We make laboratory instruments and sell them through dealers to synthesis laboratories.
Their chemists want to queue small reactions overnight, so we need a benchtop single-mode microwave synthesizer with a robot that handles the vials.

1. Volume is 300 a year. This is a premium instrument: safety and reliability come before cost. We are a small machining and assembly shop, with two fitters to a unit, and tooling must pay back within five years.
2. Heat one sealed vial at a time with 0 to 400 W at 2.45 GHz, to 300 °C and 30 bar. Measure temperature and pressure without piercing the cap.
3. Vials have a 17 mm body, are 83 mm long, and carry a 20 mm crimp cap, 20.4 mm across and 7.1 to 8.3 mm high. Larger vials with the same cap, up to 27 mm across, must fit the cavity later.
4. Queue eight vials. The robot carries 0.1 kg at 150 mm/s across and 50 mm/s up and down, and drops nothing when power fails.
5. Stir in the vial at 300 to 900 rpm.
6. If a vial bursts, the closure holds 1 kN. Glass and up to 40 mL of liquid stay inside, and the user clears them without tools. Fumes leave by an 8 mm hose.
7. No microwaves with the cavity open, even after one fault. Leakage is at most 50 W/m² at 50 mm. The closure must not crush a finger.
8. Bench space is 520 mm wide, 550 mm deep and 800 mm high with the robot moving, plugs and hoses excepted. Mass is at most 32 kg, for two people to lift.
9. Supply is 230 V, at most 1100 W, through an IEC C13 lead. Cooling air comes at 2.5 to 4 bar in a 6 mm tube. Provide a touchscreen, USB and Ethernet.

**Design reasoning**

**What pressure does to the closure**

Two loads size the reactor. At 30 bar, an 8 mm plunger on the septum feels 3 N/mm² × 50 mm² = 150 N. A burst pushes the closure with 1 kN. The robot's loads are small: a 0.1 kg vial weighs 1 N, so its own moving mass rules.

**Reactor left, robot right**

The reactor stands on the left and the vials on the right, with the cavity in the robot's line. A carousel would still need a lift and a horizontal move to the cavity, so it saves no axis. Two lift-out racks of four are also handier to carry to the fume hood for filling.

Eight caps in one row with 2 mm gaps need 8 × 20.4 + 7 × 2 = 177 mm, and the tray has 168. Staggering the places by 19 mm at 18 mm pitch fits both racks in 154 mm, and the open fingers still clear the next cap.

The arm could slide sideways in a fixed head. It is 54 mm wide and travels 60, so its window would be 114 mm, the full width of the head. The whole head slides on the column instead, and the arm leaves it through a close window that keeps splashes out.

**Getting 400 W into a few millilitres**

An 86 × 43 mm waveguide feeds a load section 25 mm high, with the vial 28 mm from its end wall. A small sample reflects much of the power. Left alone, that returns to the magnetron, so the guide is a T with a garnet post between magnets, which turns the reflection into a 400 W dummy load.

Three tuning stubs would need three drives. One aluminium deflector on a small stepper swings a slug through the standing wave instead. I estimate that it raises absorption in 4 mL of ethanol from about 22% to 70% or more; the slug will need trimming on a prototype.

Applicator, waveguide and roof are milled from 6061 and left bare, since their joints must conduct. The vial enters through a 36 mm bore. Its cut-off is 1.84c/(π × 36 mm) = 4.9 GHz empty, or 3.4 GHz full of PTFE, both above 2.45. Solvent in the bore lowers it further, and a larger vial's can stand all the way up, so leakage has to be worked out for that before its fill is set.

**A lid that pressure can't open**

The lid's head sits 52 mm from its hinge, so 1 kN makes 52 N m. The worm motor peaks at 3.5 N m and can't hold that directly. A crank and two links therefore run 0.6° past dead centre onto a steel pin. The lid pushes on the links 28 mm above the hinge: 52/0.028 = 1,860 N, or 930 N each. Each eye bears on its pin with 930/(6 × 4) = 39 MPa, or 49 MPa with the cap springs' 260 N. The links' middles stand 2.15 mm off the lid's arm, so the pin bends at 1,170 × 2.15/21 = 120 MPa, under annealed 420 stainless steel's yield of about 345. The seal's squeeze comes on top, and has to be measured.

Disc springs press the cap with 200 to 260 N, more than the septum's 150 N, so the pad stays down. The plunger passes the septum's force alone to a load cell. An infrared sensor reads the glass from the side through a window.

The weak point is closing torque. I estimate 2.2 to 3.1 N m with greased pins, against 3 rated. Dry pins would stall it, and with it the night's queue, so the lid needs a stronger worm motor, sized on a trial lid.

**Where glass and liquid go**

A closed cavity floor would keep every spill in the microwave field. This one opens into a 16 mm neck over a stainless catch pot. Below the neck's end the pot holds 2,680 mm² × 18.5 mm = 50 mL. The neck leaves no room for a stirrer on the axis, so a magnet ring turns dry around it on a ball bearing, driven by a belt.

The liner is PTFE, which passes microwaves and resists solvents but is usable only to about 260 °C. A 17 mm vial hangs by its cap in a steel insert; below that it clears the 30 mm bore by 6.5 mm, but the hole in the liner's floor by only about 1.5 mm. For larger vials the gripper lifts the insert out and parks it in a cup in front of the mouth.

**Three slides and a grip**

- **X:** head, arm, mast and gripper are about 3.3 kg. At 2 m/s² they need 7 N plus friction. The NEMA 17, at 1.2 of its 1.7 A on a 40 mm/turn pulley, holds 0.42 × 0.7/0.00637 = 46 N; I allow 25 N in motion. Two rails 48 mm apart carry the arm's moment. Mast, gripper and vial, 9 N at 0.39 m, and the arm, about 7 N at 0.23 m, load them with 5.1/0.048 = 106 N, against guides of 2.55 kN.
- **Y:** the same motor moves under 1 kg along an extruded 6063 channel.
- **Z:** gripper and vial weigh 4 N. A 0.06 N m motor on a 2 mm lead gives 188 N without friction, or about 55 N at 30% efficiency. It turns at 1,500 rpm for 50 mm/s, where torque falls, so I allow 35 N.
- **Grip:** 0.1 N m on a pinion of 3.5 mm pitch radius between two racks gives 14 N a jaw. With friction of 0.3 that holds at least 8 N, against 1 N of vial.

Steppers count from home sensors and have no encoders, so a lost step shows only at the next homing. The grip motor has an encoder, which tells a held cap from a missed one.

**Shells for 300 a year**

Hood and lower casing are sand-cast A356 with 4 mm walls. A moulding that size needs a large steel tool for 1,500 pieces in five years; a pattern is far cheaper, and the metal can be earthed. The plastic covers, the waste tray and the racks are moulded with draft and at most one slide each. Chassis sheets are laser-cut and, where needed, folded, and round cavity parts are turned.

**Power that needs a shut lid**

Two contactors in series feed the magnetron's supply, each cutting live and neutral. One coil runs through a "locked" switch, the other through a second "locked" switch and the "down" switch in series. With "down" alone there, a stuck "locked" switch or contactor would leave the power on until the lid had risen 4 mm. Mirror contacts are read before each run, so a welded contactor stops the machine.

Until the lid is 4 mm from shut, the controller reverses it above 0.6 N m at the crank. The linkage multiplies that about 2.6 times there: 1.6 N m, or 31 N at the mouth. After that no finger fits.

A 24-core trunk hangs free in the column and swings with the head. A flat cable rolls inside the arm, and one round cable arches over to the gripper.

**Building and clearing up**

Chassis, microwave block, lid, rear panel and electronics go on the base plate before the shells. The second fitter builds the robot apart, and it is dowelled on. After a burst the user slides out the waste tray, unscrews the pot by hand and brushes the cavity through from the mouth. Pieces too wide for the 16 mm neck, such as a vial's 17 mm base, come out at the mouth once the insert is lifted out. To keep fingers off them, a basket in the bore must lift them out. It can't be metal, which would shield the vial; its openings for air and infrared, and its room beside larger vials, have to be worked out.

**Check against the brief**

1. Volume: processes suit it. Tool payback: not costed; it has to be, tool by tool, before release.
2. 0 to 400 W: supply and magnetron are rated for it; at 70%, 4 mL of ethanol takes 280 W. 300 °C and 30 bar: to be tested, the liner's temperature first. Both sensors stay outside the vial; their accuracy is to be tested.
3. Standard vials: met; they hang in a 17.6 mm bore, and their caps lift the pad by 0.6 to 1.8 of its 2 mm. Larger ones: 27 mm fits the 30 mm bore; their rack is still to be designed, and at 300 °C they need a seat that keeps the liner's PTFE below 260 °C, since they would rest on it.
4. Eight places: met. Payload and speeds: met by calculation, with Z torque at speed to be tested. Screw and gearing should hold without power; to be tested.
5. Stirring: the drive reaches 900 rpm. Magnetic coupling: to be tested.
6. Burst: links met by calculation, with 120 MPa in their pins before the seal's squeeze; seal and whole lid to be tested. Catch volume: 50 mL leaves 10 mL for glass, met with a standard vial's 6 mL; a larger one's has to be worked out. The 8 mm hose: met. Clearing without tools: to be tested with broken glass.
7. Lid interlock: met by calculation, even if one switch or contactor sticks. I allow the crank pin 2 mm of travel before a "locked" switch opens. By then the lid has risen 2² × (1/40 + 1/100) × 52/28 = 0.26 mm, and its seal is squeezed by 0.9 mm. Nothing senses a missing catch pot, so a switch that only the tightened pot closes must join the interlock; a dry place for it, and how the pot presses it, have to be worked out. The model below still lacks this and the other changes I name; without the new lid motor, the pot's switch and the basket it can't be released. Finger: about 31 N by calculation, to be tested. Leakage: to be tested. All roof screws stand within a quarter wave, 31 mm. On the mitred corner three gaps would reach 35 mm, and four would put a screw under the lid's cheek or its "open" switch, so there are five. The widest, 30 mm, runs under the cheek, and I would measure there first.
8. Width: met, 458 mm with the head fully right. Depth: met, 481 mm. Height: the cable loop reaches about 710 mm with the mast at the rear; met by estimate. Mass: met, 28 kg.
9. Power: met; the supplies are rated 750 + 150 = 900 W, which leaves 200 W for losses. C14 inlet for the lead, air, screen and data ports: met.

The front rocker cuts all drives, but it sits at the far end from the racks. A latching stop button therefore stands beside them, on the right face of their tray. One pole cuts the robot's motors, the other the reactor's motors and both contactors' coils. Only the controller, no mechanical catch, keeps the gripper out of the closing lid's way. As it can't notice a lost step, it must find Z and Y at their home sensors, at the top and the rear, before it shuts the lid.

design.py (build123d, millimetres) builds the pieces and their assembly, and ends with product, the parts list, where each made piece names the folder of its shop programs. Its other words: bodies: what moves as one, the first standing still; joins: how the copies of a body hold; joints: a tree, each at 0 in the pose drawn; after: joints that move first; holds_by: the pair that keeps a setting, or hand, or load; stops: copies that meet at the end of a range; loops: pins that close a linkage; couples: gears, screws, belts and cables; followers: pushed along until they touch; springs: their two ends; cables: drawn only; order: each copy with the way it comes from, and how far; show: about six seconds of the product at work; yearly: how many are made in a year; spec: the ratings, loads, sizes and flows of such a product; drives: what moves each axis; tools: tool points with their payload; unit: two parts of one bought reducer or screw. Part 1 of 6:

FILE: design.py
"""Single-mode microwave synthesizer with an eight-position vial robot."""

import functools
import math
from collections import namedtuple

from build123d import *

# The datum of the shells and the frame is the hood's front left corner, on the bench.

CUT = Mode.SUBTRACT
RIGHT, LEFT, REAR, FRONT, UP, DOWN = (1, 0, 0), (-1, 0, 0), (0, 1, 0), (0, -1, 0), (0, 0, 1), (0, 0, -1)
CLEARANCE = {1.6: 1.8, 2: 2.4, 2.5: 2.9, 2.9: 3.4, 3: 3.4, 4: 4.5}
PITCH = {1.6: 0.35, 2: 0.4, 2.5: 0.45, 3: 0.5, 4: 0.7, 5: 0.8, 6: 1, 10: 1, 12: 1.5, 16: 1, 60: 1.5}
DRAFT_ANGLE = 0.6  # of the mouldings
DRAFT = math.tan(math.radians(DRAFT_ANGLE))
SHUT_OFF, COVE = math.tan(math.radians(3.5)), 1.6  # the lean of an edge at which a mould's halves shut on each other, and the radius inside the PC-ABS covers

# Reactor shells
WIDTH, DEPTH = 284, 385
BOW_R, BOW = 780, 13  # the front is one arc, which stands this far ahead of the corners
CAST_WALL = 4
SEAM_Z = 181
Tier = namedtuple("Tier", "low high front_low front_high side_low side_high")  # heights, and how far each end stands back
TIERS = [Tier(93, SEAM_Z, 4, 0, 3, 0), Tier(47, 93, 24, 22.5, 7, 6), Tier(13, 47, 43, 42, 10, 9)]
TIER_END_Y, STRIP_X, STUB_Y = 281, 11, (44, 75)
EAVE_Z, RIM_Z, TRAY_Z, BAND_Z = 378, 386, 381, 368
HOOD_LEAN, BEVEL, RIM = 3.5, 20, 4
HOOD_CORNER = (303, 80)  # where the cut-off rear corner starts in y and ends in x
HOOD_LUGS, LUG_H = [(13, 13), (WIDTH - 13, 13)], 12
ARCH_W, ARCH_TOP, ARCH_R, ARCH_RIM = 46, 275, 18, 7
SCREEN_TILT = 25
SURROUND_W, SURROUND_H, SURROUND_T, SURROUND_WALL, SCREEN_CHIN = 260, 207, 14, 2.5, 9
GLASS_W, GLASS_H, GLASS_T, GLASS_Y = 253, 198, 2, 105
LCD_W, LCD_H, LCD_T, ACTIVE_W, ACTIVE_H = 225, 170, 10, 215, 161
USB_X = -104
SWITCH_AT, SWITCH_TURN, SWITCH_HOLE = (33, 36.4, 30), 8.5, (30.4, 22.4)
SWITCH_BAY, BLADES, BLADE_Z, RECEPTACLE = (56, 92), [(x, y) for x in (0, 10) for y in (-5.5, 5.5)], -17, (5, 9.2, 22)  # the base plate ends at the bay's corner
COVER_X, COVER_END_Y, COVER_DECK, COVER_WALL = (287, 366), 188, 188, 2.5
COVER_RIM_Z, COVER_SEAT_Z, CUP_Y, CUP_D, CUP_FLOOR, RIM_W, COVER_BLEND = 203, 197, 44, 42, 182, 62, 3
COVER_POST_AT, COVER_POST = (319, 32), 25  # it carries the cover's nose
WASTE_X, WASTE_END_Y = 279, 179

# Chassis
BASE_Z, BASE_T, FOOT_PLATE_T = 20, 4, 5
FLOOR_Z = BASE_Z + BASE_T
PANEL_T, PANEL_TOP, PANEL_Y, PANEL_X, PANEL_END_Y = 1.5, 366, 380, 275, 186
FACET_START = (12, 316)  # the angled part of the rear panel
SLOT_W, SLOT_H, SLOT_PITCH, ROW_PITCH = 5, 13, 7.5, 16.5
FAN_SIDE, FAN_HOLES, FAN_BORE, FAN_HUB, FAN_T, FAN_FLANGE = 80, 71.5, 76.4, 35, 25, 4
DECK_Z, DECK_X, DECK_Y = 290, 96, 130
FEET = [(67, 50), (258, 53), (30, 305), (215, 355)]
SUPPLY_AT, INVERTER_AT, CONTACTORS_AT, VALVE_AT = (137, 113), (122, 220), [(185, 322), (135, 322)], (232, 225)
FLOOR_VENTS = [(x, y) for y, xs in ((54, range(128, 200, 10)), *[(y, range(30, 60, 10)) for y in (118, 135, 152)], (169, range(30, 160, 10))) for x in xs]  # fresh air comes in round the supply
INVERTER_HOLES, CONTACTOR_HOLES = (162, 64), [(-17.5, -25), (17.5, 25)]
DOWEL_D, DOWEL_L, ROBOT_DOWELS, SPINE_DOWELS = 5, 10, [(266, 216), (266, 329)], [(308.5, 446), (331.5, 446)]
DOWEL_SEAT, DOWEL_SLIP = DOWEL_D - 0.03, DOWEL_D + 0.03  # reamed for m6 pins
DOWEL_SLOT, DIAMOND_LAND = (DOWEL_D + 0.2, 0.5), 1  # the second pin of each pair only clocks: in a slot of this width and play either way, or by two lands
COMPUTER_AT, CONTROLLER_AT = (180, 190), (182, 308)
CONTROLLER, CONTROLLER_HOLES = (140, 100), [(x, y) for x in (-65, 0, 65) for y in (-45, 45)]
BOARD_T, BOARD_LIFT, CLINCH_HOLE = 1.6, 10, 4.2  # the lift counts from the far face of the sheet
PROCESS_PLUGS = {"supply": (-51, -40), "lid motor": (-38, -41), "force cell": (-12, -41), "computer": (12, -41), "infrared": (36, -41), "valve": (49, -41), "stirrer": (63, -22), "tuner": (63, 6), "rear fan": (63, 26),
                 "robot": (-48, 41), "side fan": (-33, 41), "contactors": (-16, 41), "lid switches": (18, 41), "tuner index": (36, 41), "detector": (49, 41), "inverter": (-64, 12)}
GROMMETS, PARTITION_GROMMET = [(125, 250.5), (255, 250.5), (143, 250.5)], (91, 62)
EARTH_AT, BOND_AT, SUPPLY_BOND, CASING_BOND, HOOD_BOND = (75, 285), (44, 284), (226, 152), (100, 25, TIERS[1].low + 11), (60, 262, TRAY_Z - 14)
TERMINAL_T, WASHER_T = 0.8, 0.5
CLIP_T, CLIP_REACH, HOSE_CLIPS = 1.2, 12, (215, 350)  # the band of the P-clips, and from their cable to their screw

# Microwave parts
CAVITY_X, CAVITY_Y = 319, 114
LOAD_Z, LOAD_H, LOAD_W, END_WALL = 120, 25, 116, 28
GUIDE_X, GUIDE_W, GUIDE_H, GUIDE_END_Y = 201, 86, 43, 332  # the launcher has the section of WR-340, rounded to the millimetre
GUIDE_WALL, ROOF_T = 8, 8
ROOF_Z = LOAD_Z + LOAD_H
ROOF_TOP = ROOF_Z + ROOF_T
LOAD_X = (GUIDE_X - GUIDE_W / 2, CAVITY_X + END_WALL)
LOAD_Y = (CAVITY_Y - LOAD_W / 2, CAVITY_Y + LOAD_W / 2)
UNDER_Z = LOAD_Z - GUIDE_WALL
GUIDE_LOW, LAP = ROOF_Z - GUIDE_H - 5, 12
ANTENNA_Y, TUNER_AT, TUNER_DROP, STEM_SEAT = 305, (252, 124), 26, 10
VANE_THROW, VANE_HEAD, VANE_ARM, VANE_TAIL = 28, (16, 17), (10, 7), 7  # the head's diameter and height; the arm's width and height
BRANCH_Y, BRANCH_W, BRANCH_END = 230, 76, 106  # the circulator's third port
FERRITE_AT, FERRITE_D, FERRITE_SLEEVE, FERRITE_SEAT = (210.5, BRANCH_Y), 23, 31, 1
BIAS_MAGNET, BIAS_GAP = (45, 9), 49
FERRITE_Z, BRANCH_SIDES = ROOF_Z - GUIDE_H - FERRITE_SEAT, (BRANCH_Y - BRANCH_W / 2, BRANCH_Y + BRANCH_W / 2)
BIAS_FACES = [(FERRITE_Z + ROOF_Z + s * BIAS_GAP) / 2 for s in (-1, 1)]
BORE_D, CHIMNEY_D, CHIMNEY_H, MOUTH_D, MOUTH_H = 36, 54, 38, 54, 6.9
MOUTH_SPIGOT, MOUTH_STEP, INSERT_COLLAR, WEEP_AT = 4.5, 1.5, 5, (338, 163)
LINER_BORE, LINER_BELLY, LINER_FLOOR, LINER_SLOPE, LINER_ROOM, INSERT_Z, AIR_Z = 30, 52, LOAD_Z + 0.5, 2.5, 0.4, 195, 18  # the liner has so much room to grow in
CUP_H, CUP_OUT, CUP_SEAT, CUP_SCREW_R, DRAIN_D, DRAIN_Z, FLUTES = 9, 66, 5, 29, 16, 59, (5, 8.5)  # the flutes' width, and the middle of their ends
LINER_Z, LINER_TOP = UNDER_Z - CUP_SEAT, ROOF_TOP + CHIMNEY_H - MOUTH_SPIGOT - LINER_ROOM
STIRRER_BEARING, BEARING_Z, ROTOR_D, ROTOR_TOP, STIRRER_MAGNET, MAGNET_R = (20, 32, 7), 88.5, 50, UNDER_Z - CUP_H - 1, (10, 5), 18
CORD_D, CORD_Z, CORD_PITCH, CORD_GROOVE, STIRRER_MOTOR_AT = 3, 93.5, 42, 4.15, (0, -52)  # the round belt and its two equal pulleys
STIRRER_DROP, STIRRER_PLATE_T, STIRRER_POSTS = 25, 3, [(-32, -26), (32, -26), (0, 41)]
STIRRER_Z = UNDER_Z - STIRRER_DROP - STIRRER_PLATE_T
POT_D, POT_Z, POT_RIM, POT_FLOOR, POT_THREAD, POT_BORE, POT_SPIGOT, POT_DOME = 66, 38, 70, 2.5, 60, 58.4, 10, (48, 70.5)  # M60 x 1.5; the diameter and ceiling of the room in the head
POT_SEAL, POT_GLAND, NECK_SEAL, NECK_GLAND = (57, 2.5), (61, 3.15), (20, 2), (23.2, 2.7)  # each ring's bore and cord; its gland's diameter and width
EXHAUST_TURN, EXHAUST_Z, EXHAUST_FLAT, EXHAUST_RISER, RISER_D, HOSE = 126, 77, 31, 19, 6.5, (8, 6)
LINER_SEALS, LINER_GROOVE, AIR_FLAT = (LINER_Z + 1.5, ROOF_TOP + 5), (33.5, 2), (25.8, 16)  # the grooves' heights; their diameter and width; the flat's radius and length
SIGHT_Z, SIGHT_D, SIGHT_BORE, SIGHT_PLAY, SENSOR_THREAD = LOAD_Z + LOAD_H / 2, 10, 6.2, 0.5, 7
WINDOW, WINDOW_SEAT, WINDOW_SEAL, WINDOW_GLAND = (8, 4), 18.5, (8, 1.5), (10.3, 2.1)  # the seat counts from the cavity's axis
BARRIER, INDEX_Z = (92, 6, 27), UNDER_Z - TUNER_DROP + 15
DUMMY_LOAD_AT, PROBE_L, DETECTOR_AT = (BRANCH_END + 30, BRANCH_Y), 26, (BRANCH_END - GUIDE_WALL, BRANCH_Y, ROOF_Z - GUIDE_H / 2)
POSTS, POST_THREAD = [(228, 66), (262, 66), (268, 162), (170, 168)], 13
VIAL_D, VIAL_L, CAP_D, CAP_H = 17, 83, 20.4, 7.5  # 20 mm crimp cap

# Lid
PIVOT_X, PIVOT_Z, LID_SWING = 267, 198, 72
LID_REACH = CAVITY_X - PIVOT_X
LID_W, LID_HEAD_D, LID_HEAD_H, LID_SCREW_X = 20, 42, 22, 14.5
LID_SHIM, LID_BACK, LID_TIP = 0.5, 36, 28  # the shim between head and arm; the arm's top, and that of its outer end
LID_SEAT = LID_HEAD_H + LID_SHIM
LUG, CRANK_AT, THROW, LINK = (10, 28), (-60, 28), 20, 50  # from the pivot; in line when the lid is shut
LINK_T, CHEEK_Y, CHEEK_T, CHEEK_X, CHEEK_TOP = 4, 22, 8, (-102, 10), 80
SEAL_BORE, SEAL_CORD, SEAL_DEPTH, SEAL_LIP, SEAL_ROOT, COLLAR_BORE, COLLAR_H = 31, 4, 3, (15.7, 0.35), 14.5, 39, 8
COLLAR_LEAD = (1.5, 20)  # the length and angle of its lead-in for the seal, as in ISO 3601-2
PAD_Z, PAD_SHOULDER, PAD_TRAVEL, PAD_NOSE, PAD_BORE, SEAT_D, SEAT_T = 3.5, 6.5, 2, 17, 20.4, 16, 1.3  # a cap of 7.5 lifts the pad by 1
CELL_D, CELL_H, CELL_Z, PLUNGER_NOSE, PLUNGER_Z = 12.7, 3.8, 11.2, 8, (3, 4.6)
CELL_STUB, PAD_SLOT, HEAD_SLOT = (2.4, 9), (3, 11.6), (4, 12, 14)  # the stub on the cell's rim, its diameter and reach; each slot's width and floor, and the middle of its end
PAD_GROOVE, PLUNGER_GROOVE, SMALL_CORD = (18, 7.3, 2), (10.5, 6, 2), 1.5  # diameter, start and width
SPRING_Z, DISCS, DISC = CELL_Z + CELL_H + SEAT_T, 6, (20, 10.2, 0.5)  # DIN 2093 C 20
PIN_D, STOP_SEAT, PIVOT_SEAT, FORK = 6, 5.97, 7.97, (10, 5)  # the seats are reamed for m6 pins; the width and the floor of the arm's fork
BUSH_BORE = 8.08  # before it is pressed in
TAIL_PIN, HORN, CRANK_OVERRUN = (-24, -8), (-4, 6, 24), 0.6  # the lid's pin for its switch; the crank's stop horn; degrees past dead centre
GUARD_GROMMETS = [(0, -27), (8, 66)]  # y and z
SWITCH_T, SWITCH_PITCH, SWITCH_SHIFT = 6.4, 9.5, 1.2  # each lid switch shifts so far either way in its slots
LEVER_HINGE, LEVER_ROLLER, ROLLER_D = (-8.6, 7.6), (16, 3.4), 4.8  # from the middle of the switch's holes, and from the hinge
LEVER_FREE, LEVER_SET, LEVER_SWING = 12.5, 3.2, 10.5  # degrees; the contact closes at 5, so it is set 0.5 mm past that
CLIP_GROOVE = (LID_W / 2 + LINK_T + 0.35, 0.8)  # from the middle, and its width; for E-clips DIN 6799 4

# Tower and head
TOWER_X, TOWER_Y, TOWER_WALL, TOWER_FOOT = (286, 364), (180, 455.75), 3, TIERS[2].low - 0.8
TRAY_TOP, LEDGE_Y, LEDGE_Z, COLUMN_Y, COLUMN_TOP = 93, 348, 100, 368, 277
HEAD_X, HEAD_Y, HEAD_Z, HEAD_WALL, BACK_GAP = (287, 401), (372, 456.5), 279, 2.5, 25
HEAD_CROWN = (458, 463, 465)
CHIN_X, CHIN_Y, CHIN_TOP = 344, 304, 354.2
CHIN_OPEN_X, CHIN_OPEN_Y = (347.4, 392.4), 366  # the opening under the arm, and where it begins to widen
SPINE_Y, SPINE_X, SPINE_TOP = (440, 452), (288, 393), 357.5
PLATE_Y, PLATE_X, PLATE_Z = (422, 430), (289.85, 397), (281.9, 455)
X_RANGE, X_BLOCK, X_RAILS, X_RAIL = (-3, 57), 372, (298, 346), (293, 397)
X_IDLERS, X_MOTOR, X_CLAMP, X_DOG_Z = [(298.5, 370), (389.5, 370)], (356, 433), 371, 322
ROBOT_FOOT, STOP_DOG_D = (315, 420), 6
STOP_AT, STOP_THREAD = (232, 70), 16  # the stop button's y and z on the tower's right face
DRIVER_BOARD, DRIVER_HOLES, DRIVER_AT = (180, 60), [(x, y) for x in (-85, 85) for y in (-25, 25)], (322, 373, 145)  # on the side plate's front flange
DRIVER_PLUGS, SPINE_GAP = {"reactor": (-80, -4), "head": (72, 0), "stop": (35, -18)}, 328
JUNCTION_AT, JUNCTION_EARS, JUNCTION_PITCH, JUNCTION_H = (304, 410), [(6, -32), (6, 32)], 8.5, 19
TRUNK_D, TRUNK_X, TRUNK_CLIPS, TRUNK_FIXED, TRUNK_WAY = 8, 300, (310, 355), 115, 409  # it hangs from two clips on the head to one on the spine, behind the edge of the covers
TRUNK_FOOT = TRUNK_X + sum(X_RANGE) / 2

# Arm
ARM_X, ARM_Z, ARM_W, ARM_H, ARM_FLOOR, ARM_WALL = 365, 355, 54, 31, 5, 2.5
ARM_TOP, ARM_IN = ARM_Z + ARM_H, ARM_Z + ARM_FLOOR
STRIP_T, ARM_SLOT, END_CAP_T = 2, 10, 8
ARM_RELIEF, ARM_RAMP = 0.5, 2  # below the strip's ledge the walls stand back from the carriage
Y_RANGE, Y_RAIL_X, BELT_X, Y_MOTOR, Y_IDLER = (-72, 230), 351, 370.5, 354, 19
BRACKET_T, ARM_GROMMET, GROMMET_HOLE = 3, (372, 386), 14
FLAT_X, FLAT_CLIPS, SHELF_Y, SHELF_T = 384, (180, 235, 290, 345), CAVITY_Y - 29, 3  # the lane of the mast's flat cable, its clips on the floor, and its shelf on the carriage
BLADE_Y, NOSE_Y, NOSE_SEAT = (-8, 21), 25, 9  # from the carriage's middle: the ends of its blade, and the sensor's target on its nose, with that target's height over the floor
ADAPTER, ADAPTER_Y, ADAPTER_SLOT = (10.6, 22), 369, 2.6  # the flat cable ends in an adapter board at each end, and enters so far over its seat

# Guides of size 9, GT2 belts and NEMA motors
RAIL_W, RAIL_H, RAIL_PITCH, BLOCK_L, BLOCK_W, BLOCK_H, BLOCK_HOLES = 9, 6.5, 20, 40, 20, 10, (16, 15)
PULLEY_R, PULLEY_TEETH, FLANGE_D, BELT_W, BELT_T, BELT_LINE = 6.11, 20, 16, 6, 1.5, 13.7  # the belt's middle, from the motor's face
MM_A_TURN, BUFFER_D, CLAMP_W, CLAMP_T = 2 * PULLEY_TEETH, 8, 14, 2
PINCH, X_TENSION, Y_TENSION = 0.35, 1.5, 2  # by so much the clamps squeeze the belts; how far X motor and Y idler shift either way
Nema = namedtuple("Nema", "side length holes thread shaft")
NEMA17, NEMA11 = Nema(42.3, 40, 31, 3, 20), Nema(28, 32, 23, 2.5, 20)
SENSOR_H, SENSOR_SEAT, SENSOR_FACE, SENSOR_PEG, TARGET_GAP, TARGET_H = 5, 2.5, 10, 6, 1, 4  # face and peg count from the screw; each target is the head of a steel screw

# Mast, from its plate's lower edge on the reactor's side
MAST_X, MAST_Z, MAST_W, MAST_D, MAST_H, MAST_PLATE, SKIN = 346, 388, 39, 46, 184, 5, 1
Z_RANGE, Z_BLOCK, Z_RAIL = (-81, 40), 115, (12, 178)
SCREW_X, SCREW_LEAD, NUT_Z, NUT_ARM_Y, Z_MOTOR, MAST_FOOT, SEAT_EAR = 22, 2, 90, 14, 150, 6, 28
MAST_EAR = (-17, 21)  # its screw takes the mast's moment
ADAPTER_SEAT, COVER_SCREW_X = (-17.6, 18), 33  # y and z

# Gripper, from the middle of its underside
GRIPPER_Z, GRIPPER_W, GRIPPER_D, GRIPPER_H = 299, 34, 24, 134
SLIDE_T, SLIDE_Z, GRIPPER_GLAND = 5, (71, 224), -2
JAW_STROKE, JAW_ROOM, JAW_H, JAW_RELIEF, ROD_D, ROD_Y, ROD_Z = 2, 13, 11, 0.3, 2.5, 6.3, 5
MODULE, PINION_TEETH, GRIP_MOTOR_Z, GRIP_WEB = 0.5, 14, 17, 2.4
RACK_GAPS, BACKLASH, PRESSURE, PINION_BORE, PINION_FLAT = range(-2, 4), 0.06, math.radians(20), 3.05, 1.025
PINION_R = MODULE * PINION_TEETH / 2
FINGER_D, FINGER_L, FINGER_Y, FINGER_TIP = 3, 27, 7, -28.5
FINGER_POINT, SERRATIONS, SERRATION = 1.5, (2, 3.2, 4.4, 5.6), (0.5, 0.2)  # width and depth
FINGER_SEAT, ROD_SEAT, ROD_GUIDE, DOG_SEAT = FINGER_D - 0.02, ROD_D - 0.02, ROD_D + 0.03, STOP_DOG_D - 0.03  # reamed for m6 pins
FINGER_X = math.sqrt(((CAP_D + FINGER_D) / 2) ** 2 - FINGER_Y**2)

# Racks, from the middle of their underside
RACKS_AT, RACK_W, RACK_L, RACK_H, RACK_WALL, RACK_PLATE = [(327.5, 231), (327.5, 308.5)], 52, 76.4, 88, 1.8, 2
RACK_STAGGER, RACK_PITCH, RACK_FLOOR_Z, RACK_NOTCH, UPSTAND = 19, 18, 20.5, (13, 9), (2.4, 105)
RACK_PLACES = [(RACK_STAGGER / 2 * (-1) ** k, RACK_PITCH * (k - 1.5)) for k in range(4)]
RACK_TAB = [(RACK_W / 2 - 2, UPSTAND[1]), (30, 104.3), (39, 97.5), (49, 95), (61, 99)]  # the wave of the tab's upper face
TAB_FOOT = RACK_TAB[0][0] - SHUT_OFF * (UPSTAND[1] - 1 - RACK_H)  # the mould's parting climbs the inner edge of the tab's upstand
LOCATOR, LOCATOR_LIFT, LOCATOR_LEAD = (14, 10, 6), 12, 1.8

# The frames of the units
REACTOR = Location()
SCREEN = Pos(WIDTH / 2, -22, 226) * Rot(90 - SCREEN_TILT, 0, 0)
FACET = Location(Plane((*FACET_START, 0), x_dir=(-1, -1, 0), z_dir=(-1, 1, 0)))  # x runs backwards along the facet, y up
PORTS = FACET * Pos(0, 0, PANEL_T)  # the face of the plate that carries the data sockets
CAVITY = Pos(CAVITY_X, CAVITY_Y, 0)
HINGE = Pos(PIVOT_X, CAVITY_Y, PIVOT_Z)
POT = CAVITY * Rot(0, 0, EXHAUST_TURN)
EXHAUST = POT * Pos(EXHAUST_FLAT, 0, EXHAUST_Z) * Rot(0, 90, 0)
LID = HINGE * Rot(0, -LID_SWING, 0)
MAST = Pos(MAST_X, CAVITY_Y, MAST_Z)
GRIPPER = Pos(CAVITY_X, CAVITY_Y, GRIPPER_Z)
ADAPTERS = [Pos(FLAT_X, ADAPTER_Y, ARM_IN), MAST * Pos(BELT_X - MAST_X, *ADAPTER_SEAT) * Rot(90, 0, 0)]
HEAD_GLAND = Pos(324, 412, 462.83) * Rot(4.8, 0, 0)  # square to the crown
TAG = Pos(317.5, 122, 526) * Rot(-14, 0, 0)
PROCESS = Pos(*CONTROLLER_AT, DECK_Z + BOARD_LIFT)
DRIVER = Location(Plane(Vector(DRIVER_AT) + (0, BOARD_LIFT, 0), x_dir=DOWN, z_dir=REAR))
JUNCTION = Location(Plane((JUNCTION_AT[0], PLATE_Y[0], JUNCTION_AT[1]), x_dir=RIGHT, z_dir=FRONT))
SWITCH = Pos(SWITCH_AT) * Rot(0, 0, -SWITCH_TURN) * Rot(90, 0, 0)
INLET_AT, OUTLET_AT, AIR_AT, DSUB_AT, SERVICE_AT, LAN_AT, FAN_AT = (-34, 62), (-70, 60), (-70, 98), (-34, 355), (-30, 338), (-68, 354), (-45, 284)  # on the facet
REAR_FAN_AT, TOWER_DSUB = (GUIDE_X, 196), (415, 50)
PORT_PLATE, PORT_NOTCH = (-88, -2, 326, PANEL_TOP), (-77, -13, 330.5)
DSUB_HOLE, DSUB_SCREWS, DSUB_NOSE, JACK_POST = (18.6, 10.2), 25, 6, 4.8  # D-sub 9, mounted from behind
GRILLE_SCREW, DUCT_LOW = (-47, 231.5), ROOF_TOP + 2


def grid(pitch_a, pitch_b, at=(0, 0)):
    """The four corners of a hole pattern."""
    return [(at[0] + a * pitch_a / 2, at[1] + b * pitch_b / 2) for a in (-1, 1) for b in (-1, 1)]


def ring(radius, count, start=45):
    return [(radius * math.cos(a), radius * math.sin(a)) for a in (math.radians(start + 360 * k / count) for k in range(count))]


def at_x(x, spots):
    return [(x, y, z) for y, z in spots]


def at_y(y, spots):
    return [(x, y, z) for x, z in spots]


def at_z(z, spots):
    return [(x, y, z) for x, y in spots]


def rail_holes(start, end):
    count = int((end - start - 10) // RAIL_PITCH) + 1
    return [(start + end) / 2 + RAIL_PITCH * (k - (count - 1) / 2) for k in range(count)]


def swung(spot, degrees, about=(0, 0)):
    a = math.radians(degrees)
    return (about[0] + spot[0] * math.cos(a) - spot[1] * math.sin(a), about[1] + spot[0] * math.sin(a) + spot[1] * math.cos(a))


def lid_linkage():
    """With the lid open: the crank's angle, and the two pins of the links, from the pivot."""
    lug = swung(LUG, LID_SWING)
    span = math.dist(lug, CRANK_AT)
    angle = math.atan2(lug[1] - CRANK_AT[1], lug[0] - CRANK_AT[0]) - math.acos((THROW**2 + span**2 - LINK**2) / (2 * THROW * span))
    return -math.degrees(angle), (CRANK_AT[0] + THROW * math.cos(angle), CRANK_AT[1] + THROW * math.sin(angle)), lug


CRANK_SWING, CRANK_PIN, LUG_PIN = lid_linkage()
CRANK = HINGE * Pos(CRANK_AT[0], 0, CRANK_AT[1]) * Rot(0, CRANK_SWING, 0)
CRANK_END = round(CRANK_SWING + CRANK_OVERRUN, 1)
LID_STOPS = [swung((HORN[0] - PIN_D / 2, HORN[2] - 4), CRANK_END - CRANK_SWING, CRANK_AT), swung((LID_REACH + 4, LID_BACK + PIN_D / 2), LID_SWING)]  # shut and open
# The switches for "locked", "down", "open" and again "locked": the pin that presses each, the way in which it presses, the side of the lever's hinge, and the cheek.
# The tail pin wipes its roller outward, so that "down" closes 4 mm before the lid is shut, and 2 mm before the pad meets the tallest cap.
SWITCH_SEATS = [((CRANK_AT[0] + THROW, CRANK_AT[1]), 90, 0, 1), (TAIL_PIN, math.degrees(math.atan2(*TAIL_PIN[::-1])), 180, -1), (CRANK_PIN, -90 - CRANK_SWING, 0, -1), ((CRANK_AT[0] + THROW, CRANK_AT[1]), 90, 0, -1)]
ROLLER_AT = swung(LEVER_ROLLER, LEVER_SET, LEVER_HINGE)
LID_SWITCHES = [HINGE * Pos(x, side * (CHEEK_Y - SWITCH_T / 2), z) * Rot(0, -90 - way, 0) * Rot(0, 0, turn) * Pos(-ROLLER_AT[0], 0, -ROLLER_AT[1] - (ROLLER_D + PIN_D) / 2) for (x, z), way, turn, side in SWITCH_SEATS]
SWITCH_SCREWS = [[(p.X, p.Z) for p in ((HINGE.inverse() * place * Pos(s * SWITCH_PITCH / 2, 0, 0)).position for s in (-1, 1))] for place in LID_SWITCHES]
SWITCH_SLOTS = [(at_y(-CHEEK_T / 2, pair), (x, 0, z)) for pair, (x, z) in zip(SWITCH_SCREWS[:3], [swung((1, 0), seat[1]) for seat in SWITCH_SEATS])]
Y_RAIL = (CAVITY_Y + Y_RANGE[0] - BLOCK_L / 2, CAVITY_Y + Y_RANGE[1] + BLOCK_L / 2)
X_BUFFERS = [(X_BLOCK - end + s * (STOP_DOG_D + BUFFER_D) / 2, X_DOG_Z) for end, s in zip(X_RANGE, (1, -1))]
Y_BUFFERS = [(Y_RAIL_X, Y_RAIL[0] - BUFFER_D / 2), (Y_RAIL_X, Y_RAIL[1] + BUFFER_D / 2)]
Z_BUFFERS = [(-9, Z_BLOCK + Z_RANGE[0] - (BLOCK_L + BUFFER_D) / 2), (-9, Z_BLOCK + Z_RANGE[1] + (BLOCK_L + BUFFER_D) / 2)]
X_TARGET, Y_TARGET, Z_TARGET = (374, 331), (359.2, CAVITY_Y + NOSE_Y), (-13, NUT_Z + 3.5)  # each stands before its sensor's face at one end of the range
X_SENSOR, Y_SENSOR, Z_SENSOR = (X_TARGET[0] - X_RANGE[0] - SENSOR_FACE, X_TARGET[1]), (Y_TARGET[0], Y_TARGET[1] + Y_RANGE[1] + SENSOR_FACE), (Z_TARGET[0], Z_TARGET[1] + Z_RANGE[1] - SENSOR_FACE)
TARGET_SEAT = SENSOR_H + TARGET_GAP + TARGET_H
X_BELT_Z = X_IDLERS[0][1] - PULLEY_R  # the toothed side of the run that is clamped
Y_BELT_Z, Y_CLAMP = ARM_Z - BRACKET_T + BELT_LINE, CAVITY_Y - 7
BACK_POSTS = [(296, 400), (296, 446), (391, 446)]
LOCATORS = [(x + RACK_W / 2 - RACK_NOTCH[0] + LOCATOR[0] / 2 - 0.4, y + RACK_L / 2 - RACK_NOTCH[1] + LOCATOR[1] / 2 - 0.4) for x, y in RACKS_AT]
LOCATORS += [(2 * x - a, 2 * y - b) for (x, y), (a, b) in zip(RACKS_AT, LOCATORS)]
LOAD_SCREWS = ([(x, LOAD_Y[0] - 4) for x in (218, 241, 264, 286, CAVITY_X - 11, CAVITY_X + 11)] + [(LOAD_X[1] + 4, CAVITY_Y + (LOAD_W + GUIDE_WALL) * (k / 5 - 0.5)) for k in range(6)]
               + [(x, LOAD_Y[1] + 4) for x in (250, 270, 297, 324)] + [(206, 64), (194, 79), (175.5, 102), (165, 115)] + [(LOAD_X[0] - 4, y) for y in (129, 150, 172)])
GUIDE_SCREWS = ([(GUIDE_X + (GUIDE_W + GUIDE_WALL) / 2, y) for y in (194, 217, 240, 263, ANTENNA_Y)] + [(LOAD_X[0] - 4, ANTENNA_Y)] + [(GUIDE_X + k * (GUIDE_W + GUIDE_WALL) / 4, GUIDE_END_Y + 4) for k in range(-2, 3)]
                + [(x, BRANCH_Y + s * (BRANCH_W + GUIDE_WALL) / 2) for s in (-1, 1) for x in (BRANCH_END - 4, 128, LOAD_X[0] - 4)] + [(BRANCH_END - 4, BRANCH_Y + s * 14) for s in (-1, 1)])
MAGNETRON_EARS = (GUIDE_W + GUIDE_WALL, 35)

# Every screwed joint: the screw, the body that it rides on, the way it goes in, where its head bears, in which frame, and its nut with the depth at which that bears.
# Set screws, and all screws of the lid and the robot, go in with thread locker.
Fix = namedtuple("Fix", "screw body way spots frame nut", defaults=[REACTOR, None])
FAN_NUT, SHEET_NUT, TIE_MOUNT, SWITCH_NUT = ("Lock nut M4", PANEL_T + FAN_FLANGE), ("Clinch nut", 2 * PANEL_T), ("Tie mount", PANEL_T), ("Switch nut", CHEEK_T + SWITCH_T)
FIXES = {
    "supply": Fix("Pan screw M3x8", "frame", UP, at_z(BASE_Z, grid(117, 77, SUPPLY_AT))),
    "inverter": Fix("Button screw M4x6", "frame", DOWN, at_z(FLOOR_Z + 2, grid(*INVERTER_HOLES, INVERTER_AT))),
    "contactors": Fix("Button screw M4x8", "frame", DOWN, at_z(FLOOR_Z + 4, [(x + a, y + b) for x, y in CONTACTORS_AT for a, b in CONTACTOR_HOLES])),
    "valve": Fix("Pan screw M3x5", "frame", DOWN, at_z(FLOOR_Z + 2, [(VALVE_AT[0] + s * 16, VALVE_AT[1]) for s in (-1, 1)])),
    "earth": Fix("Button screw M4x6", "frame", DOWN, at_z(FLOOR_Z + TERMINAL_T + WASHER_T, [EARTH_AT, SUPPLY_BOND])),
    "bond": Fix("Button screw M4x8", "frame", DOWN, at_z(FLOOR_Z + 2 * TERMINAL_T + WASHER_T, [BOND_AT])),
    "casing bond": Fix("Button screw M4x6", "frame", DOWN, at_z(CASING_BOND[2] + TERMINAL_T + WASHER_T, [CASING_BOND[:2]])),
    "hood bond": Fix("Button screw M4x8", "frame", UP, at_z(HOOD_BOND[2] - TERMINAL_T - WASHER_T, [HOOD_BOND[:2]])),
    "post foot": Fix("Button screw M4x10", "frame", UP, at_z(BASE_Z, POSTS)),
    "post head": Fix("Countersunk screw M4x16", "frame", DOWN, at_z(LOAD_Z, POSTS)),
    "lap": Fix("Cap screw M4x16", "frame", UP, at_z(UNDER_Z - 10, [(x, LOAD_Y[1] + GUIDE_WALL - LAP / 2) for x in (190, 215, 240)])),
    "tuner motor": Fix("Cap screw M2.5x35", "frame", DOWN, at_z(LOAD_Z - 3, grid(NEMA11.holes, NEMA11.holes, TUNER_AT))),
    "deflector": Fix("Set screw M3x6", "tuner", RIGHT, [(TUNER_AT[0] - VANE_TAIL, TUNER_AT[1], SIGHT_Z)]),  # it enters a hole in the stem, and so clocks the vane
    "tuner stem": Fix("Set screw M4x8", "tuner", LEFT, [(TUNER_AT[0] + 10, TUNER_AT[1], INDEX_Z)]),  # its end is the index sensor's target
    "stirrer motor": Fix("Cap screw M2.5x6", "frame", DOWN, at_z(STIRRER_Z + STIRRER_PLATE_T, grid(NEMA11.holes, NEMA11.holes, STIRRER_MOTOR_AT)), CAVITY),
    "stirrer pulley": Fix("Set screw M3x4", "stirrer pulley", LEFT, [(6, STIRRER_MOTOR_AT[1], CORD_Z + 7)], CAVITY),
    "stirrer plate": Fix("Button screw M4x10", "frame", UP, at_z(STIRRER_Z, STIRRER_POSTS), CAVITY),
    "pot head": Fix("Cap screw M3x10", "frame", DOWN, at_z(STIRRER_Z + STIRRER_PLATE_T, ring(28, 3, 60)), CAVITY),
    "hose clips": Fix("Button screw M4x10", "frame", LEFT, at_x(PANEL_X + 2 * CLIP_T, [(y, EXHAUST_Z - CLIP_REACH) for y in HOSE_CLIPS]), nut=("Lock nut M4", 2 * CLIP_T + PANEL_T)),
    "cup": Fix("Cap screw M3x16", "frame", UP, at_z(UNDER_Z - CUP_H, ring(CUP_SCREW_R, 4)), CAVITY),
    "roof": Fix("Countersunk screw M4x16", "frame", DOWN, at_z(ROOF_TOP, LOAD_SCREWS)),
    "waveguide": Fix("Countersunk screw M4x16", "frame", DOWN, at_z(ROOF_TOP, GUIDE_SCREWS)),
    "magnetron": Fix("Cap screw M4x16", "frame", DOWN, at_z(ROOF_TOP + 2, grid(*MAGNETRON_EARS, (GUIDE_X, ANTENNA_Y)))),
    "chimney": Fix("Cap screw M4x12", "frame", DOWN, at_z(ROOF_TOP + 5, ring(31.5, 4)), CAVITY),
    "liner key": Fix("Cap screw M3x12", "frame", LEFT, [(CHIMNEY_D / 2, 0, ROOF_TOP + AIR_Z)], CAVITY),
    "mouth": Fix("Countersunk screw M3x12", "frame", DOWN, at_z(ROOF_TOP + CHIMNEY_H + MOUTH_H, ring(22.8, 3, 0)), CAVITY),
    "cheeks": Fix("Countersunk screw M4x20", "frame", UP, at_z(ROOF_Z - PIVOT_Z, [(x, s * (CHEEK_Y + CHEEK_T / 2)) for x in (-66, -15, 3) for s in (-1, 1)]), HINGE),
    "guard top": Fix("Pan screw M3x8", "frame", DOWN, at_z(CHEEK_TOP + PANEL_T, [(-10, s * (CHEEK_Y + CHEEK_T / 2)) for s in (-1, 1)]), HINGE),
    "guard back": Fix("Pan screw M3x8", "frame", RIGHT, at_x(CHEEK_X[0] - PANEL_T, [(s * (CHEEK_Y + CHEEK_T / 2), -22) for s in (-1, 1)]), HINGE),
    "guard strip": Fix("Pan screw M3x8", "frame", LEFT, at_x(CHEEK_X[1] + PANEL_T, [(s * (CHEEK_Y + CHEEK_T / 2), -22) for s in (-1, 1)]), HINGE),
    "lid motor": Fix("Cap screw M4x12", "frame", REAR, at_y(CHEEK_Y, [(CRANK_AT[0] - 35, CRANK_AT[1] + s * 15) for s in (-1, 1)]), HINGE),
    "rear lid switch": Fix("Cap screw M2x18", "frame", FRONT, at_y(CHEEK_Y + CHEEK_T, SWITCH_SCREWS[0]), HINGE, SWITCH_NUT),
    "front lid switches": Fix("Cap screw M2x18", "frame", REAR, at_y(-CHEEK_Y - CHEEK_T, SWITCH_SCREWS[1] + SWITCH_SCREWS[2] + SWITCH_SCREWS[3]), HINGE, SWITCH_NUT),
    "lid head": Fix("Cap screw M3x20", "lid", DOWN, [(LID_REACH - LID_SCREW_X, 0, LID_BACK)], LID),
    "lid tip": Fix("Cap screw M3x12", "lid", DOWN, [(LID_REACH + LID_SCREW_X, 0, LID_TIP)], LID),
    "crank": Fix("Set screw M4x5", "crank", RIGHT, [(-8, 0, 0)], CRANK),
    "panel": Fix("Pan screw M3x8", "frame", UP, at_z(BASE_Z, [(100, 368), (175, 368), (245, 368), (263, 200), (263, 345)]), nut=("Clinch nut", BASE_T + PANEL_T)),
    "partition": Fix("Button screw M4x6", "frame", DOWN, at_z(FLOOR_Z + PANEL_T, [(263, 96), (263, 136)])),
    "facet fan": Fix("Button screw M4x12", "frame", DOWN, at_z(0, grid(FAN_HOLES, FAN_HOLES, FAN_AT)), FACET, FAN_NUT),
    "rear fan": Fix("Button screw M4x12", "frame", FRONT, at_y(PANEL_Y, grid(FAN_HOLES, FAN_HOLES, REAR_FAN_AT)), nut=FAN_NUT),
    "duct": Fix("Pan screw M3x5", "frame", FRONT, at_y(PANEL_Y, grid(108, 48, REAR_FAN_AT)), nut=SHEET_NUT),
    "duct floor": Fix("Pan screw M3x5", "frame", FRONT, at_y(PANEL_Y, [(GUIDE_X + s * 25, DUCT_LOW - 13) for s in (-1, 1)]), nut=SHEET_NUT),
    "port plate": Fix("Pan screw M3x5", "frame", DOWN, at_z(0, [(-82, 336), (-8, 346)]), PORTS, SHEET_NUT),
    "facet ties": Fix("Pan screw M3x5", "frame", DOWN, at_z(0, [(-72, 116), (-62, 115), (-38, 112), GRILLE_SCREW]), FACET, TIE_MOUNT),
    "rear ties": Fix("Pan screw M3x5", "frame", FRONT, at_y(PANEL_Y, [(85, 38), (85, 62), (85, 114)]), nut=TIE_MOUNT),
    "deck rear": Fix("Pan screw M3x5", "frame", FRONT, at_y(PANEL_Y, [(110, DECK_Z - 10), (255, DECK_Z - 10)]), nut=SHEET_NUT),
    "deck side": Fix("Pan screw M3x5", "frame", LEFT, at_x(PANEL_X, [(200, DECK_Z - 10), (350, DECK_Z - 10)]), nut=SHEET_NUT),
    "computer": Fix("Pan screw M3x6", "frame", DOWN, at_z(DECK_Z + PANEL_T + 2, grid(152, 80, COMPUTER_AT)), nut=("Clinch nut", PANEL_T + 2)),
    "controller": Fix("Pan screw M3x6", "frame", DOWN, at_z(BOARD_T, CONTROLLER_HOLES), PROCESS),
    "casing": Fix("Button screw M4x12", "frame", UP, at_z(TIERS[2].low, [(24, 100), (24, 270), (110, 45), (215, 47)])),
    "casing rear": Fix("Pan screw M3x8", "frame", DOWN, at_z(0, [(-6, z) for z in (34, 80, 108, 136, 172)]), FACET),
    "surround": Fix("Tapping screw 2.9x13", "frame", UP, at_z(-SURROUND_T - CAST_WALL, grid(238, 110, (0, 90))), SCREEN),
    "hood": Fix("Pan screw M3x8", "frame", FRONT, at_y(PANEL_Y, [(110, 359), (240, 359)])),
    "hood front": Fix("Cap screw M4x20", "frame", UP, at_z(SEAM_Z - LUG_H, HOOD_LUGS)),
    "robot": Fix("Button screw M4x10", "frame", UP, at_z(BASE_Z - FOOT_PLATE_T, [(245, 250), (245, 315), (253, 282)])),
    "spine": Fix("Button screw M4x16", "frame", UP, at_z(BASE_Z - FOOT_PLATE_T, [(x, sum(SPINE_Y) / 2) for x in (297, 320, 343)])),
    "side plate": Fix("Button screw M4x10", "frame", RIGHT, at_x(TOWER_X[0], [(sum(SPINE_Y) / 2, z) for z in (45, 150, 262)])),
    "side plate foot": Fix("Button screw M4x6", "frame", DOWN, at_z(BASE_Z + 2, [(304, 411), (304, 430)])),
    "driver board": Fix("Pan screw M3x6", "frame", DOWN, at_z(BOARD_T, DRIVER_HOLES), DRIVER),
    "tower cover": Fix("Button screw M4x10", "frame", FRONT, at_y(TOWER_Y[1] - DRAFT * (342 - TOWER_X[0]), [(342, 70), (342, 240)])),
    "locators": Fix("Cap screw M3x25", "frame", DOWN, at_z(TRAY_TOP + LOCATOR_LIFT + LOCATOR[2] - 3.2, LOCATORS)),
    "x blocks": Fix("Cap screw M3x10", "frame", FRONT, at_y(SPINE_Y[0] + 7, [spot for z in X_RAILS for spot in grid(*BLOCK_HOLES, (X_BLOCK, z))])),
    "x clamp": Fix("Cap screw M3x16", "frame", DOWN, at_z(X_BELT_Z - PINCH + CLAMP_T, [(X_CLAMP + s * 3.5, PLATE_Y[0] + BELT_LINE + 7.5) for s in (-1, 1)])),
    "x rails": Fix("Cap screw M3x8", "head", FRONT, at_y(PLATE_Y[1] + 3, [(x, z) for z in X_RAILS for x in rail_holes(*X_RAIL)])),
    "x motor": Fix("Button screw M3x12", "head", FRONT, at_y(PLATE_Y[1], [spot for k, spot in enumerate(grid(NEMA17.holes, NEMA17.holes, X_MOTOR)) if k != 2])),  # a fourth would lie under the belt
    "x pulley": Fix("Set screw M3x4", "x pulley", LEFT, [(X_MOTOR[0] + 6, PLATE_Y[0] + BELT_LINE - 8, X_MOTOR[1])]),
    "y pulley": Fix("Set screw M3x4", "y pulley", LEFT, [(BELT_X + 6, Y_MOTOR, Y_BELT_Z - 8)]),
    "x idlers": Fix("Cap screw M3x16", "head", FRONT, at_y(PLATE_Y[1] + 11, X_IDLERS)),
    "x sensor": Fix("Pan screw M3x6", "head", FRONT, at_y(PLATE_Y[1] + SENSOR_SEAT, [X_SENSOR])),
    "x target": Fix("Cap screw M4x6", "frame", REAR, at_y(PLATE_Y[1] + TARGET_SEAT, [X_TARGET])),
    "junction": Fix("Pan screw M3x8", "head", DOWN, at_z(2, JUNCTION_EARS), JUNCTION),
    "trunk clips": Fix("Button screw M4x8", "head", REAR, at_y(PLATE_Y[0] - 2 * CLIP_T, [(TRUNK_X + CLIP_REACH, z) for z in TRUNK_CLIPS])),
    "trunk foot": Fix("Button screw M4x10", "frame", REAR, [(TRUNK_FOOT + CLIP_REACH, SPINE_Y[0] - 2 * CLIP_T, TRUNK_FIXED)]),
    "bracket": Fix("Cap screw M4x10", "head", REAR, at_y(PLATE_Y[0] - BRACKET_T, grid(28, 18, (369.5, 322)))),
    "y motor": Fix("Countersunk screw M3x6", "head", DOWN, at_z(ARM_Z, grid(NEMA17.holes, NEMA17.holes, (BELT_X, Y_MOTOR)))),
    "arm": Fix("Button screw M4x8", "head", UP, at_z(ARM_Z - BRACKET_T, [(359, 320), (377, 320)])),
    "arm root": Fix("Cap screw M4x16", "head", UP, at_z(ARM_Z - BRACKET_T, [(356, 403), (382, 403)])),
    "root block": Fix("Cap screw M4x12", "head", FRONT, at_y(PLATE_Y[0] + 3.6, [(348, 377), (376, 377)])),
    "y rail": Fix("Cap screw M3x8", "head", DOWN, at_z(ARM_IN + 3, [(Y_RAIL_X, y) for y in rail_holes(*Y_RAIL)[:-4:2]])),
    "y rail root": Fix("Cap screw M3x6", "head", DOWN, at_z(ARM_IN + 3, [(Y_RAIL_X, y) for y in rail_holes(*Y_RAIL)[-3::2]])),
    "y idler": Fix("Button screw M3x20", "head", UP, at_z(ARM_Z, [(BELT_X, Y_IDLER)]), nut=("Lock nut M3", ARM_FLOOR + 11)),
    "y sensor": Fix("Pan screw M3x6", "head", DOWN, at_z(ARM_IN + SENSOR_SEAT, [Y_SENSOR])),
    "y target": Fix("Cap screw M3x6", "mast", UP, at_z(ARM_IN + NOSE_SEAT, [Y_TARGET])),
    "arm adapter": Fix("Cap screw M2x5", "head", DOWN, [(0, 0, BOARD_T)], ADAPTERS[0]),
    "mast adapter": Fix("Cap screw M2x5", "mast", DOWN, [(0, 0, BOARD_T)], ADAPTERS[1]),
    "end cap": Fix("Countersunk screw M3x12", "head", UP, at_z(ARM_Z, [(346, 7), (356, 7)])),
    "strip": Fix("Countersunk screw M3x8", "head", DOWN, at_z(ARM_TOP, [(Y_RAIL_X, 7), (ARM_X, 404)])),

    "head side": Fix("Pan screw M3x8", "head", RIGHT, at_x(HEAD_X[0] + DRAFT * (HEAD_Y[1] - 426), [(426, 322), (426, 425)])),
    "head floor": Fix("Pan screw M3x8", "head", UP, at_z(HEAD_Z + DRAFT * (HEAD_Y[1] - 426), [(375, 426)])),
    "head back": Fix("Pan screw M3x6", "head", FRONT, at_y(PLATE_Y[1] + BACK_GAP + PANEL_T, BACK_POSTS)),
    "y carriage": Fix("Cap screw M3x6", "mast", DOWN, at_z(ARM_IN + BLOCK_H + 3, grid(*BLOCK_HOLES[::-1], (Y_RAIL_X, CAVITY_Y)))),
    "y clamp": Fix("Cap screw M3x8", "mast", LEFT, at_x(BELT_X + PULLEY_R + BELT_T - PINCH + CLAMP_T, [(Y_CLAMP + s * 3.5, Y_BELT_Z + 7.5) for s in (-1, 1)])),
    "mast foot": Fix("Cap screw M4x10", "mast", DOWN, at_z(MAST_FOOT - 4, [(BELT_X - MAST_X, BLADE_Y[0] + 5), (BELT_X - MAST_X, BLADE_Y[1] - 5)]), MAST),
    "mast plate": Fix("Pan screw M3x10", "mast", RIGHT, at_x(0, [(-14, MAST_FOOT / 2), (14, MAST_FOOT / 2), MAST_EAR]), MAST),
    "z rail": Fix("Cap screw M3x8", "mast", RIGHT, at_x(-3, [(0, z) for z in rail_holes(*Z_RAIL)]), MAST),
    "z sensor": Fix("Pan screw M3x6", "mast", LEFT, at_x(MAST_PLATE + SENSOR_SEAT, [Z_SENSOR]), MAST),
    "z target": Fix("Cap screw M4x6", "gripper", RIGHT, at_x(MAST_PLATE + TARGET_SEAT, [Z_TARGET]), MAST),
    "z motor": Fix("Cap screw M2.5x6", "mast", UP, at_z(Z_MOTOR - 3, grid(NEMA11.holes, NEMA11.holes, (SCREW_X, 0))), MAST),
    "z motor seat": Fix("Countersunk screw M3x10", "mast", RIGHT, at_x(0, [(s * 18, Z_MOTOR + 4) for s in (-1, 1)]), MAST),
    "z motor ears": Fix("Pan screw M3x10", "mast", RIGHT, at_x(0, [(s * 18, Z_MOTOR + SEAT_EAR - 4) for s in (-1, 1)]), MAST),
    "mast cover": Fix("Pan screw M3x6", "mast", FRONT, at_y(MAST_D / 2, [(COVER_SCREW_X, MAST_FOOT / 2), (COVER_SCREW_X, Z_MOTOR - 3)]), MAST),
    "nut": Fix("Cap screw M2.5x10", "gripper", UP, at_z(NUT_Z, [(SCREW_X + s * 8, 0) for s in (-1, 1)]), MAST),
    "z block": Fix("Countersunk screw M3x8", "gripper", RIGHT, at_x(-BLOCK_H - SLIDE_T, grid(*BLOCK_HOLES[::-1], (0, Z_BLOCK))), MAST),
    "nut arm": Fix("Cap screw M3x12", "gripper", RIGHT, at_x(-BLOCK_H - SLIDE_T, [(NUT_ARM_Y, NUT_Z + 7 + s * 3.5) for s in (-1, 1)]), MAST),
    "slide": Fix("Countersunk screw M3x10", "gripper", LEFT, at_x(GRIPPER_W / 2, [(0, 79), (0, 116)]), GRIPPER),
    "grip motor": Fix("Cap screw M1.6x4", "gripper", UP, at_z(GRIP_MOTOR_Z - GRIP_WEB, [(-4.5, 0), (4.5, 0)]), GRIPPER),
    "gripper front": Fix("Pan screw M3x6", "gripper", REAR, at_y(-GRIPPER_D / 2, [(9, 87), (9, 107)]), GRIPPER),
    "gripper low": Fix("Button screw M3x3", "gripper", REAR, at_y(-GRIPPER_D / 2, [(-10, 4.5), (10, 4.5)]), GRIPPER),  # they only steady the cover; the jaws run right behind them
    "gripper rear": Fix("Pan screw M3x6", "gripper", FRONT, at_y(GRIPPER_D / 2, [(9, 60), (9, 97)]), GRIPPER),
}


# ---------------------------------------------------------------- features


def facing(at, way, across=None):
    """The place at a point whose z points along a direction."""
    return Location(Plane(at, x_dir=across, z_dir=way))


def block(x0, x1, y0, y1, z0, z1, mode=Mode.ADD):
    with Locations(((x0 + x1) / 2, (y0 + y1) / 2, (z0 + z1) / 2)):
        Box(abs(x1 - x0), abs(y1 - y0), abs(z1 - z0), mode=mode)


def rods(spots, way, d, length, mode=Mode.ADD):
    with Locations(*[facing(spot, way) for spot in spots]):
        Cylinder(d / 2, length, align=(Align.CENTER, Align.CENTER, Align.MIN), mode=mode)


def holes(spots, way, d, depth):
    rods(spots, way, d, depth, CUT)


def outline(corners, plane=Plane.XY, radius=0):
    """A polygon on a plane; a corner's third number, or else radius, rounds it."""
    with BuildSketch(plane) as sketch:
        Polygon(*[c[:2] for c in corners], align=None)
        for corner in corners:
            if r := (corner[2] if len(corner) > 2 else radius):
                fillet(sketch.vertices().sort_by_distance((*corner[:2], 0))[0], r)
    return sketch.sketch


def oblong(a0, a1, b0, b1):
    return [(a0, b0), (a1, b0), (a1, b1), (a0, b1)]


def across(axis, at):
    """The plane square to an axis: (y, z) across X, (x, z) across Y, (x, y) across Z."""
    return {"X": Plane.YZ.offset(at), "Y": Plane.XZ.offset(-at), "Z": Plane.XY.offset(at)}[axis]


def prism(axis, start, end, corners, radius=0, mode=Mode.ADD):
    extrude(outline(corners, across(axis, start), radius), amount=end - start, dir={"X": RIGHT, "Y": REAR, "Z": UP}[axis], mode=mode)


def taper(*sections, mode=Mode.ADD):
    loft([section.face() for section in sections], ruled=True, mode=mode)


def turned(profile, mode=Mode.ADD):
    """Revolves (radius, z) about the z axis."""
    revolve(outline(profile, Plane.XZ), Axis.Z, mode=mode)


def hexagon(flats, z0, z1, mode=Mode.ADD):
    prism("Z", z0, z1, ring(flats / math.sqrt(3), 6, 0), mode=mode)


def bend(start, end, out, up, length, t, angle=90):
    """A flange on a sheet's edge, which runs from start to end on the bend's inner face. The inner radius is the thickness."""
    start, end, out, up = map(Vector, (start, end, out, up))
    a = math.radians(angle)
    point = lambda r, turn, on=0: (r * math.sin(turn) + on * math.cos(turn), t - r * math.cos(turn) + on * math.sin(turn))
    with BuildSketch(Plane(start, x_dir=out, z_dir=out.cross(up))) as section:
        with BuildLine():
            for r in (t, 2 * t):
                ThreePointArc(point(r, 0), point(r, a / 2), point(r, a))
            Polyline(point(t, a), point(t, a, length), point(2 * t, a, length), point(2 * t, a))
            Line(point(t, 0), point(2 * t, 0))
        make_face()
    extrude(section.sketch, amount=(end - start).length, dir=(end - start).normalized())


def thread_of(screw):
    return float(screw.split()[-1].lstrip("M").split("x")[0])


def screw_axes(name, frame, ahead=0):
    """A screwed joint's points, some way along the shanks, and its direction, as a piece in that frame sees them."""
    fix = FIXES[name]
    move = frame.inverse() * fix.frame
    way = (move * Pos(fix.way)).position - move.position
    return [(move * Pos(spot)).position + way * ahead for spot in fix.spots], way


def clear(name, depth, start=0, frame=REACTOR, sunk=0):
    """Clearance holes of a screwed joint; countersunk for such screws, and counterbored if the heads are sunk."""
    screw = FIXES[name].screw
    d = thread_of(screw)
    holes(*screw_axes(name, frame, start - 0.2), CLEARANCE[d], depth + 0.4)
    if sunk:
        holes(*screw_axes(name, frame, -sunk), {2.5: 5, 3: 6, 4: 8}[d], sunk)
    if screw.startswith("Countersunk") and not start:
        spots, way = screw_axes(name, frame)
        with Locations(*[facing(spot, way) for spot in spots]):
            Cone(1.12 * d, d / 2, 0.62 * d, align=(Align.CENTER, Align.CENTER, Align.MIN), mode=CUT)


def slots(spots, way, along, width, play, depth):
    """Slots in which a screw or pilot shifts so far either way."""
    with BuildSketch(*[Plane(spot, x_dir=along, z_dir=way) for spot in spots]) as sketch:
        SlotCenterToCenter(2 * play, width)
    with BuildPart() as room:
        extrude(sketch.sketch, amount=depth, dir=way)
    return room.part


def clinch(name, start, depth):
    """The holes for a screwed joint's clinch nuts or standoffs."""
    holes(*screw_axes(name, REACTOR, start), CLINCH_HOLE, depth)


def tap(name, start, depth, frame=REACTOR):
    """Tapped holes of a screwed joint, which begin so far along the shanks."""
    holes(*screw_axes(name, frame, start), thread_of(FIXES[name].screw), depth)


# ---------------------------------------------------------------- reactor shells


def bow(x, back=0):
    """The y of the front's arc."""
    return BOW_R - BOW + back - math.sqrt(BOW_R**2 - (x - WIDTH / 2) ** 2)


def plan(z, back, x0, x1, rear, radius=2):
    """A plan with the bowed front; rear is a y, or the corners from right to left."""
    rear = rear if isinstance(rear, list) else [(x1, rear), (x0, rear)]
    left, middle, right = [(x, bow(x, back)) for x in (x0, (x0 + x1) / 2, x1)]
    with BuildSketch(Plane.XY.offset(z)) as sketch:
        with BuildLine():
            ThreePointArc(left, middle, right)
            Polyline(right, *rear, left)
        make_face()
        if radius:
            fillet(sketch.vertices(), radius)
    return sketch.sketch
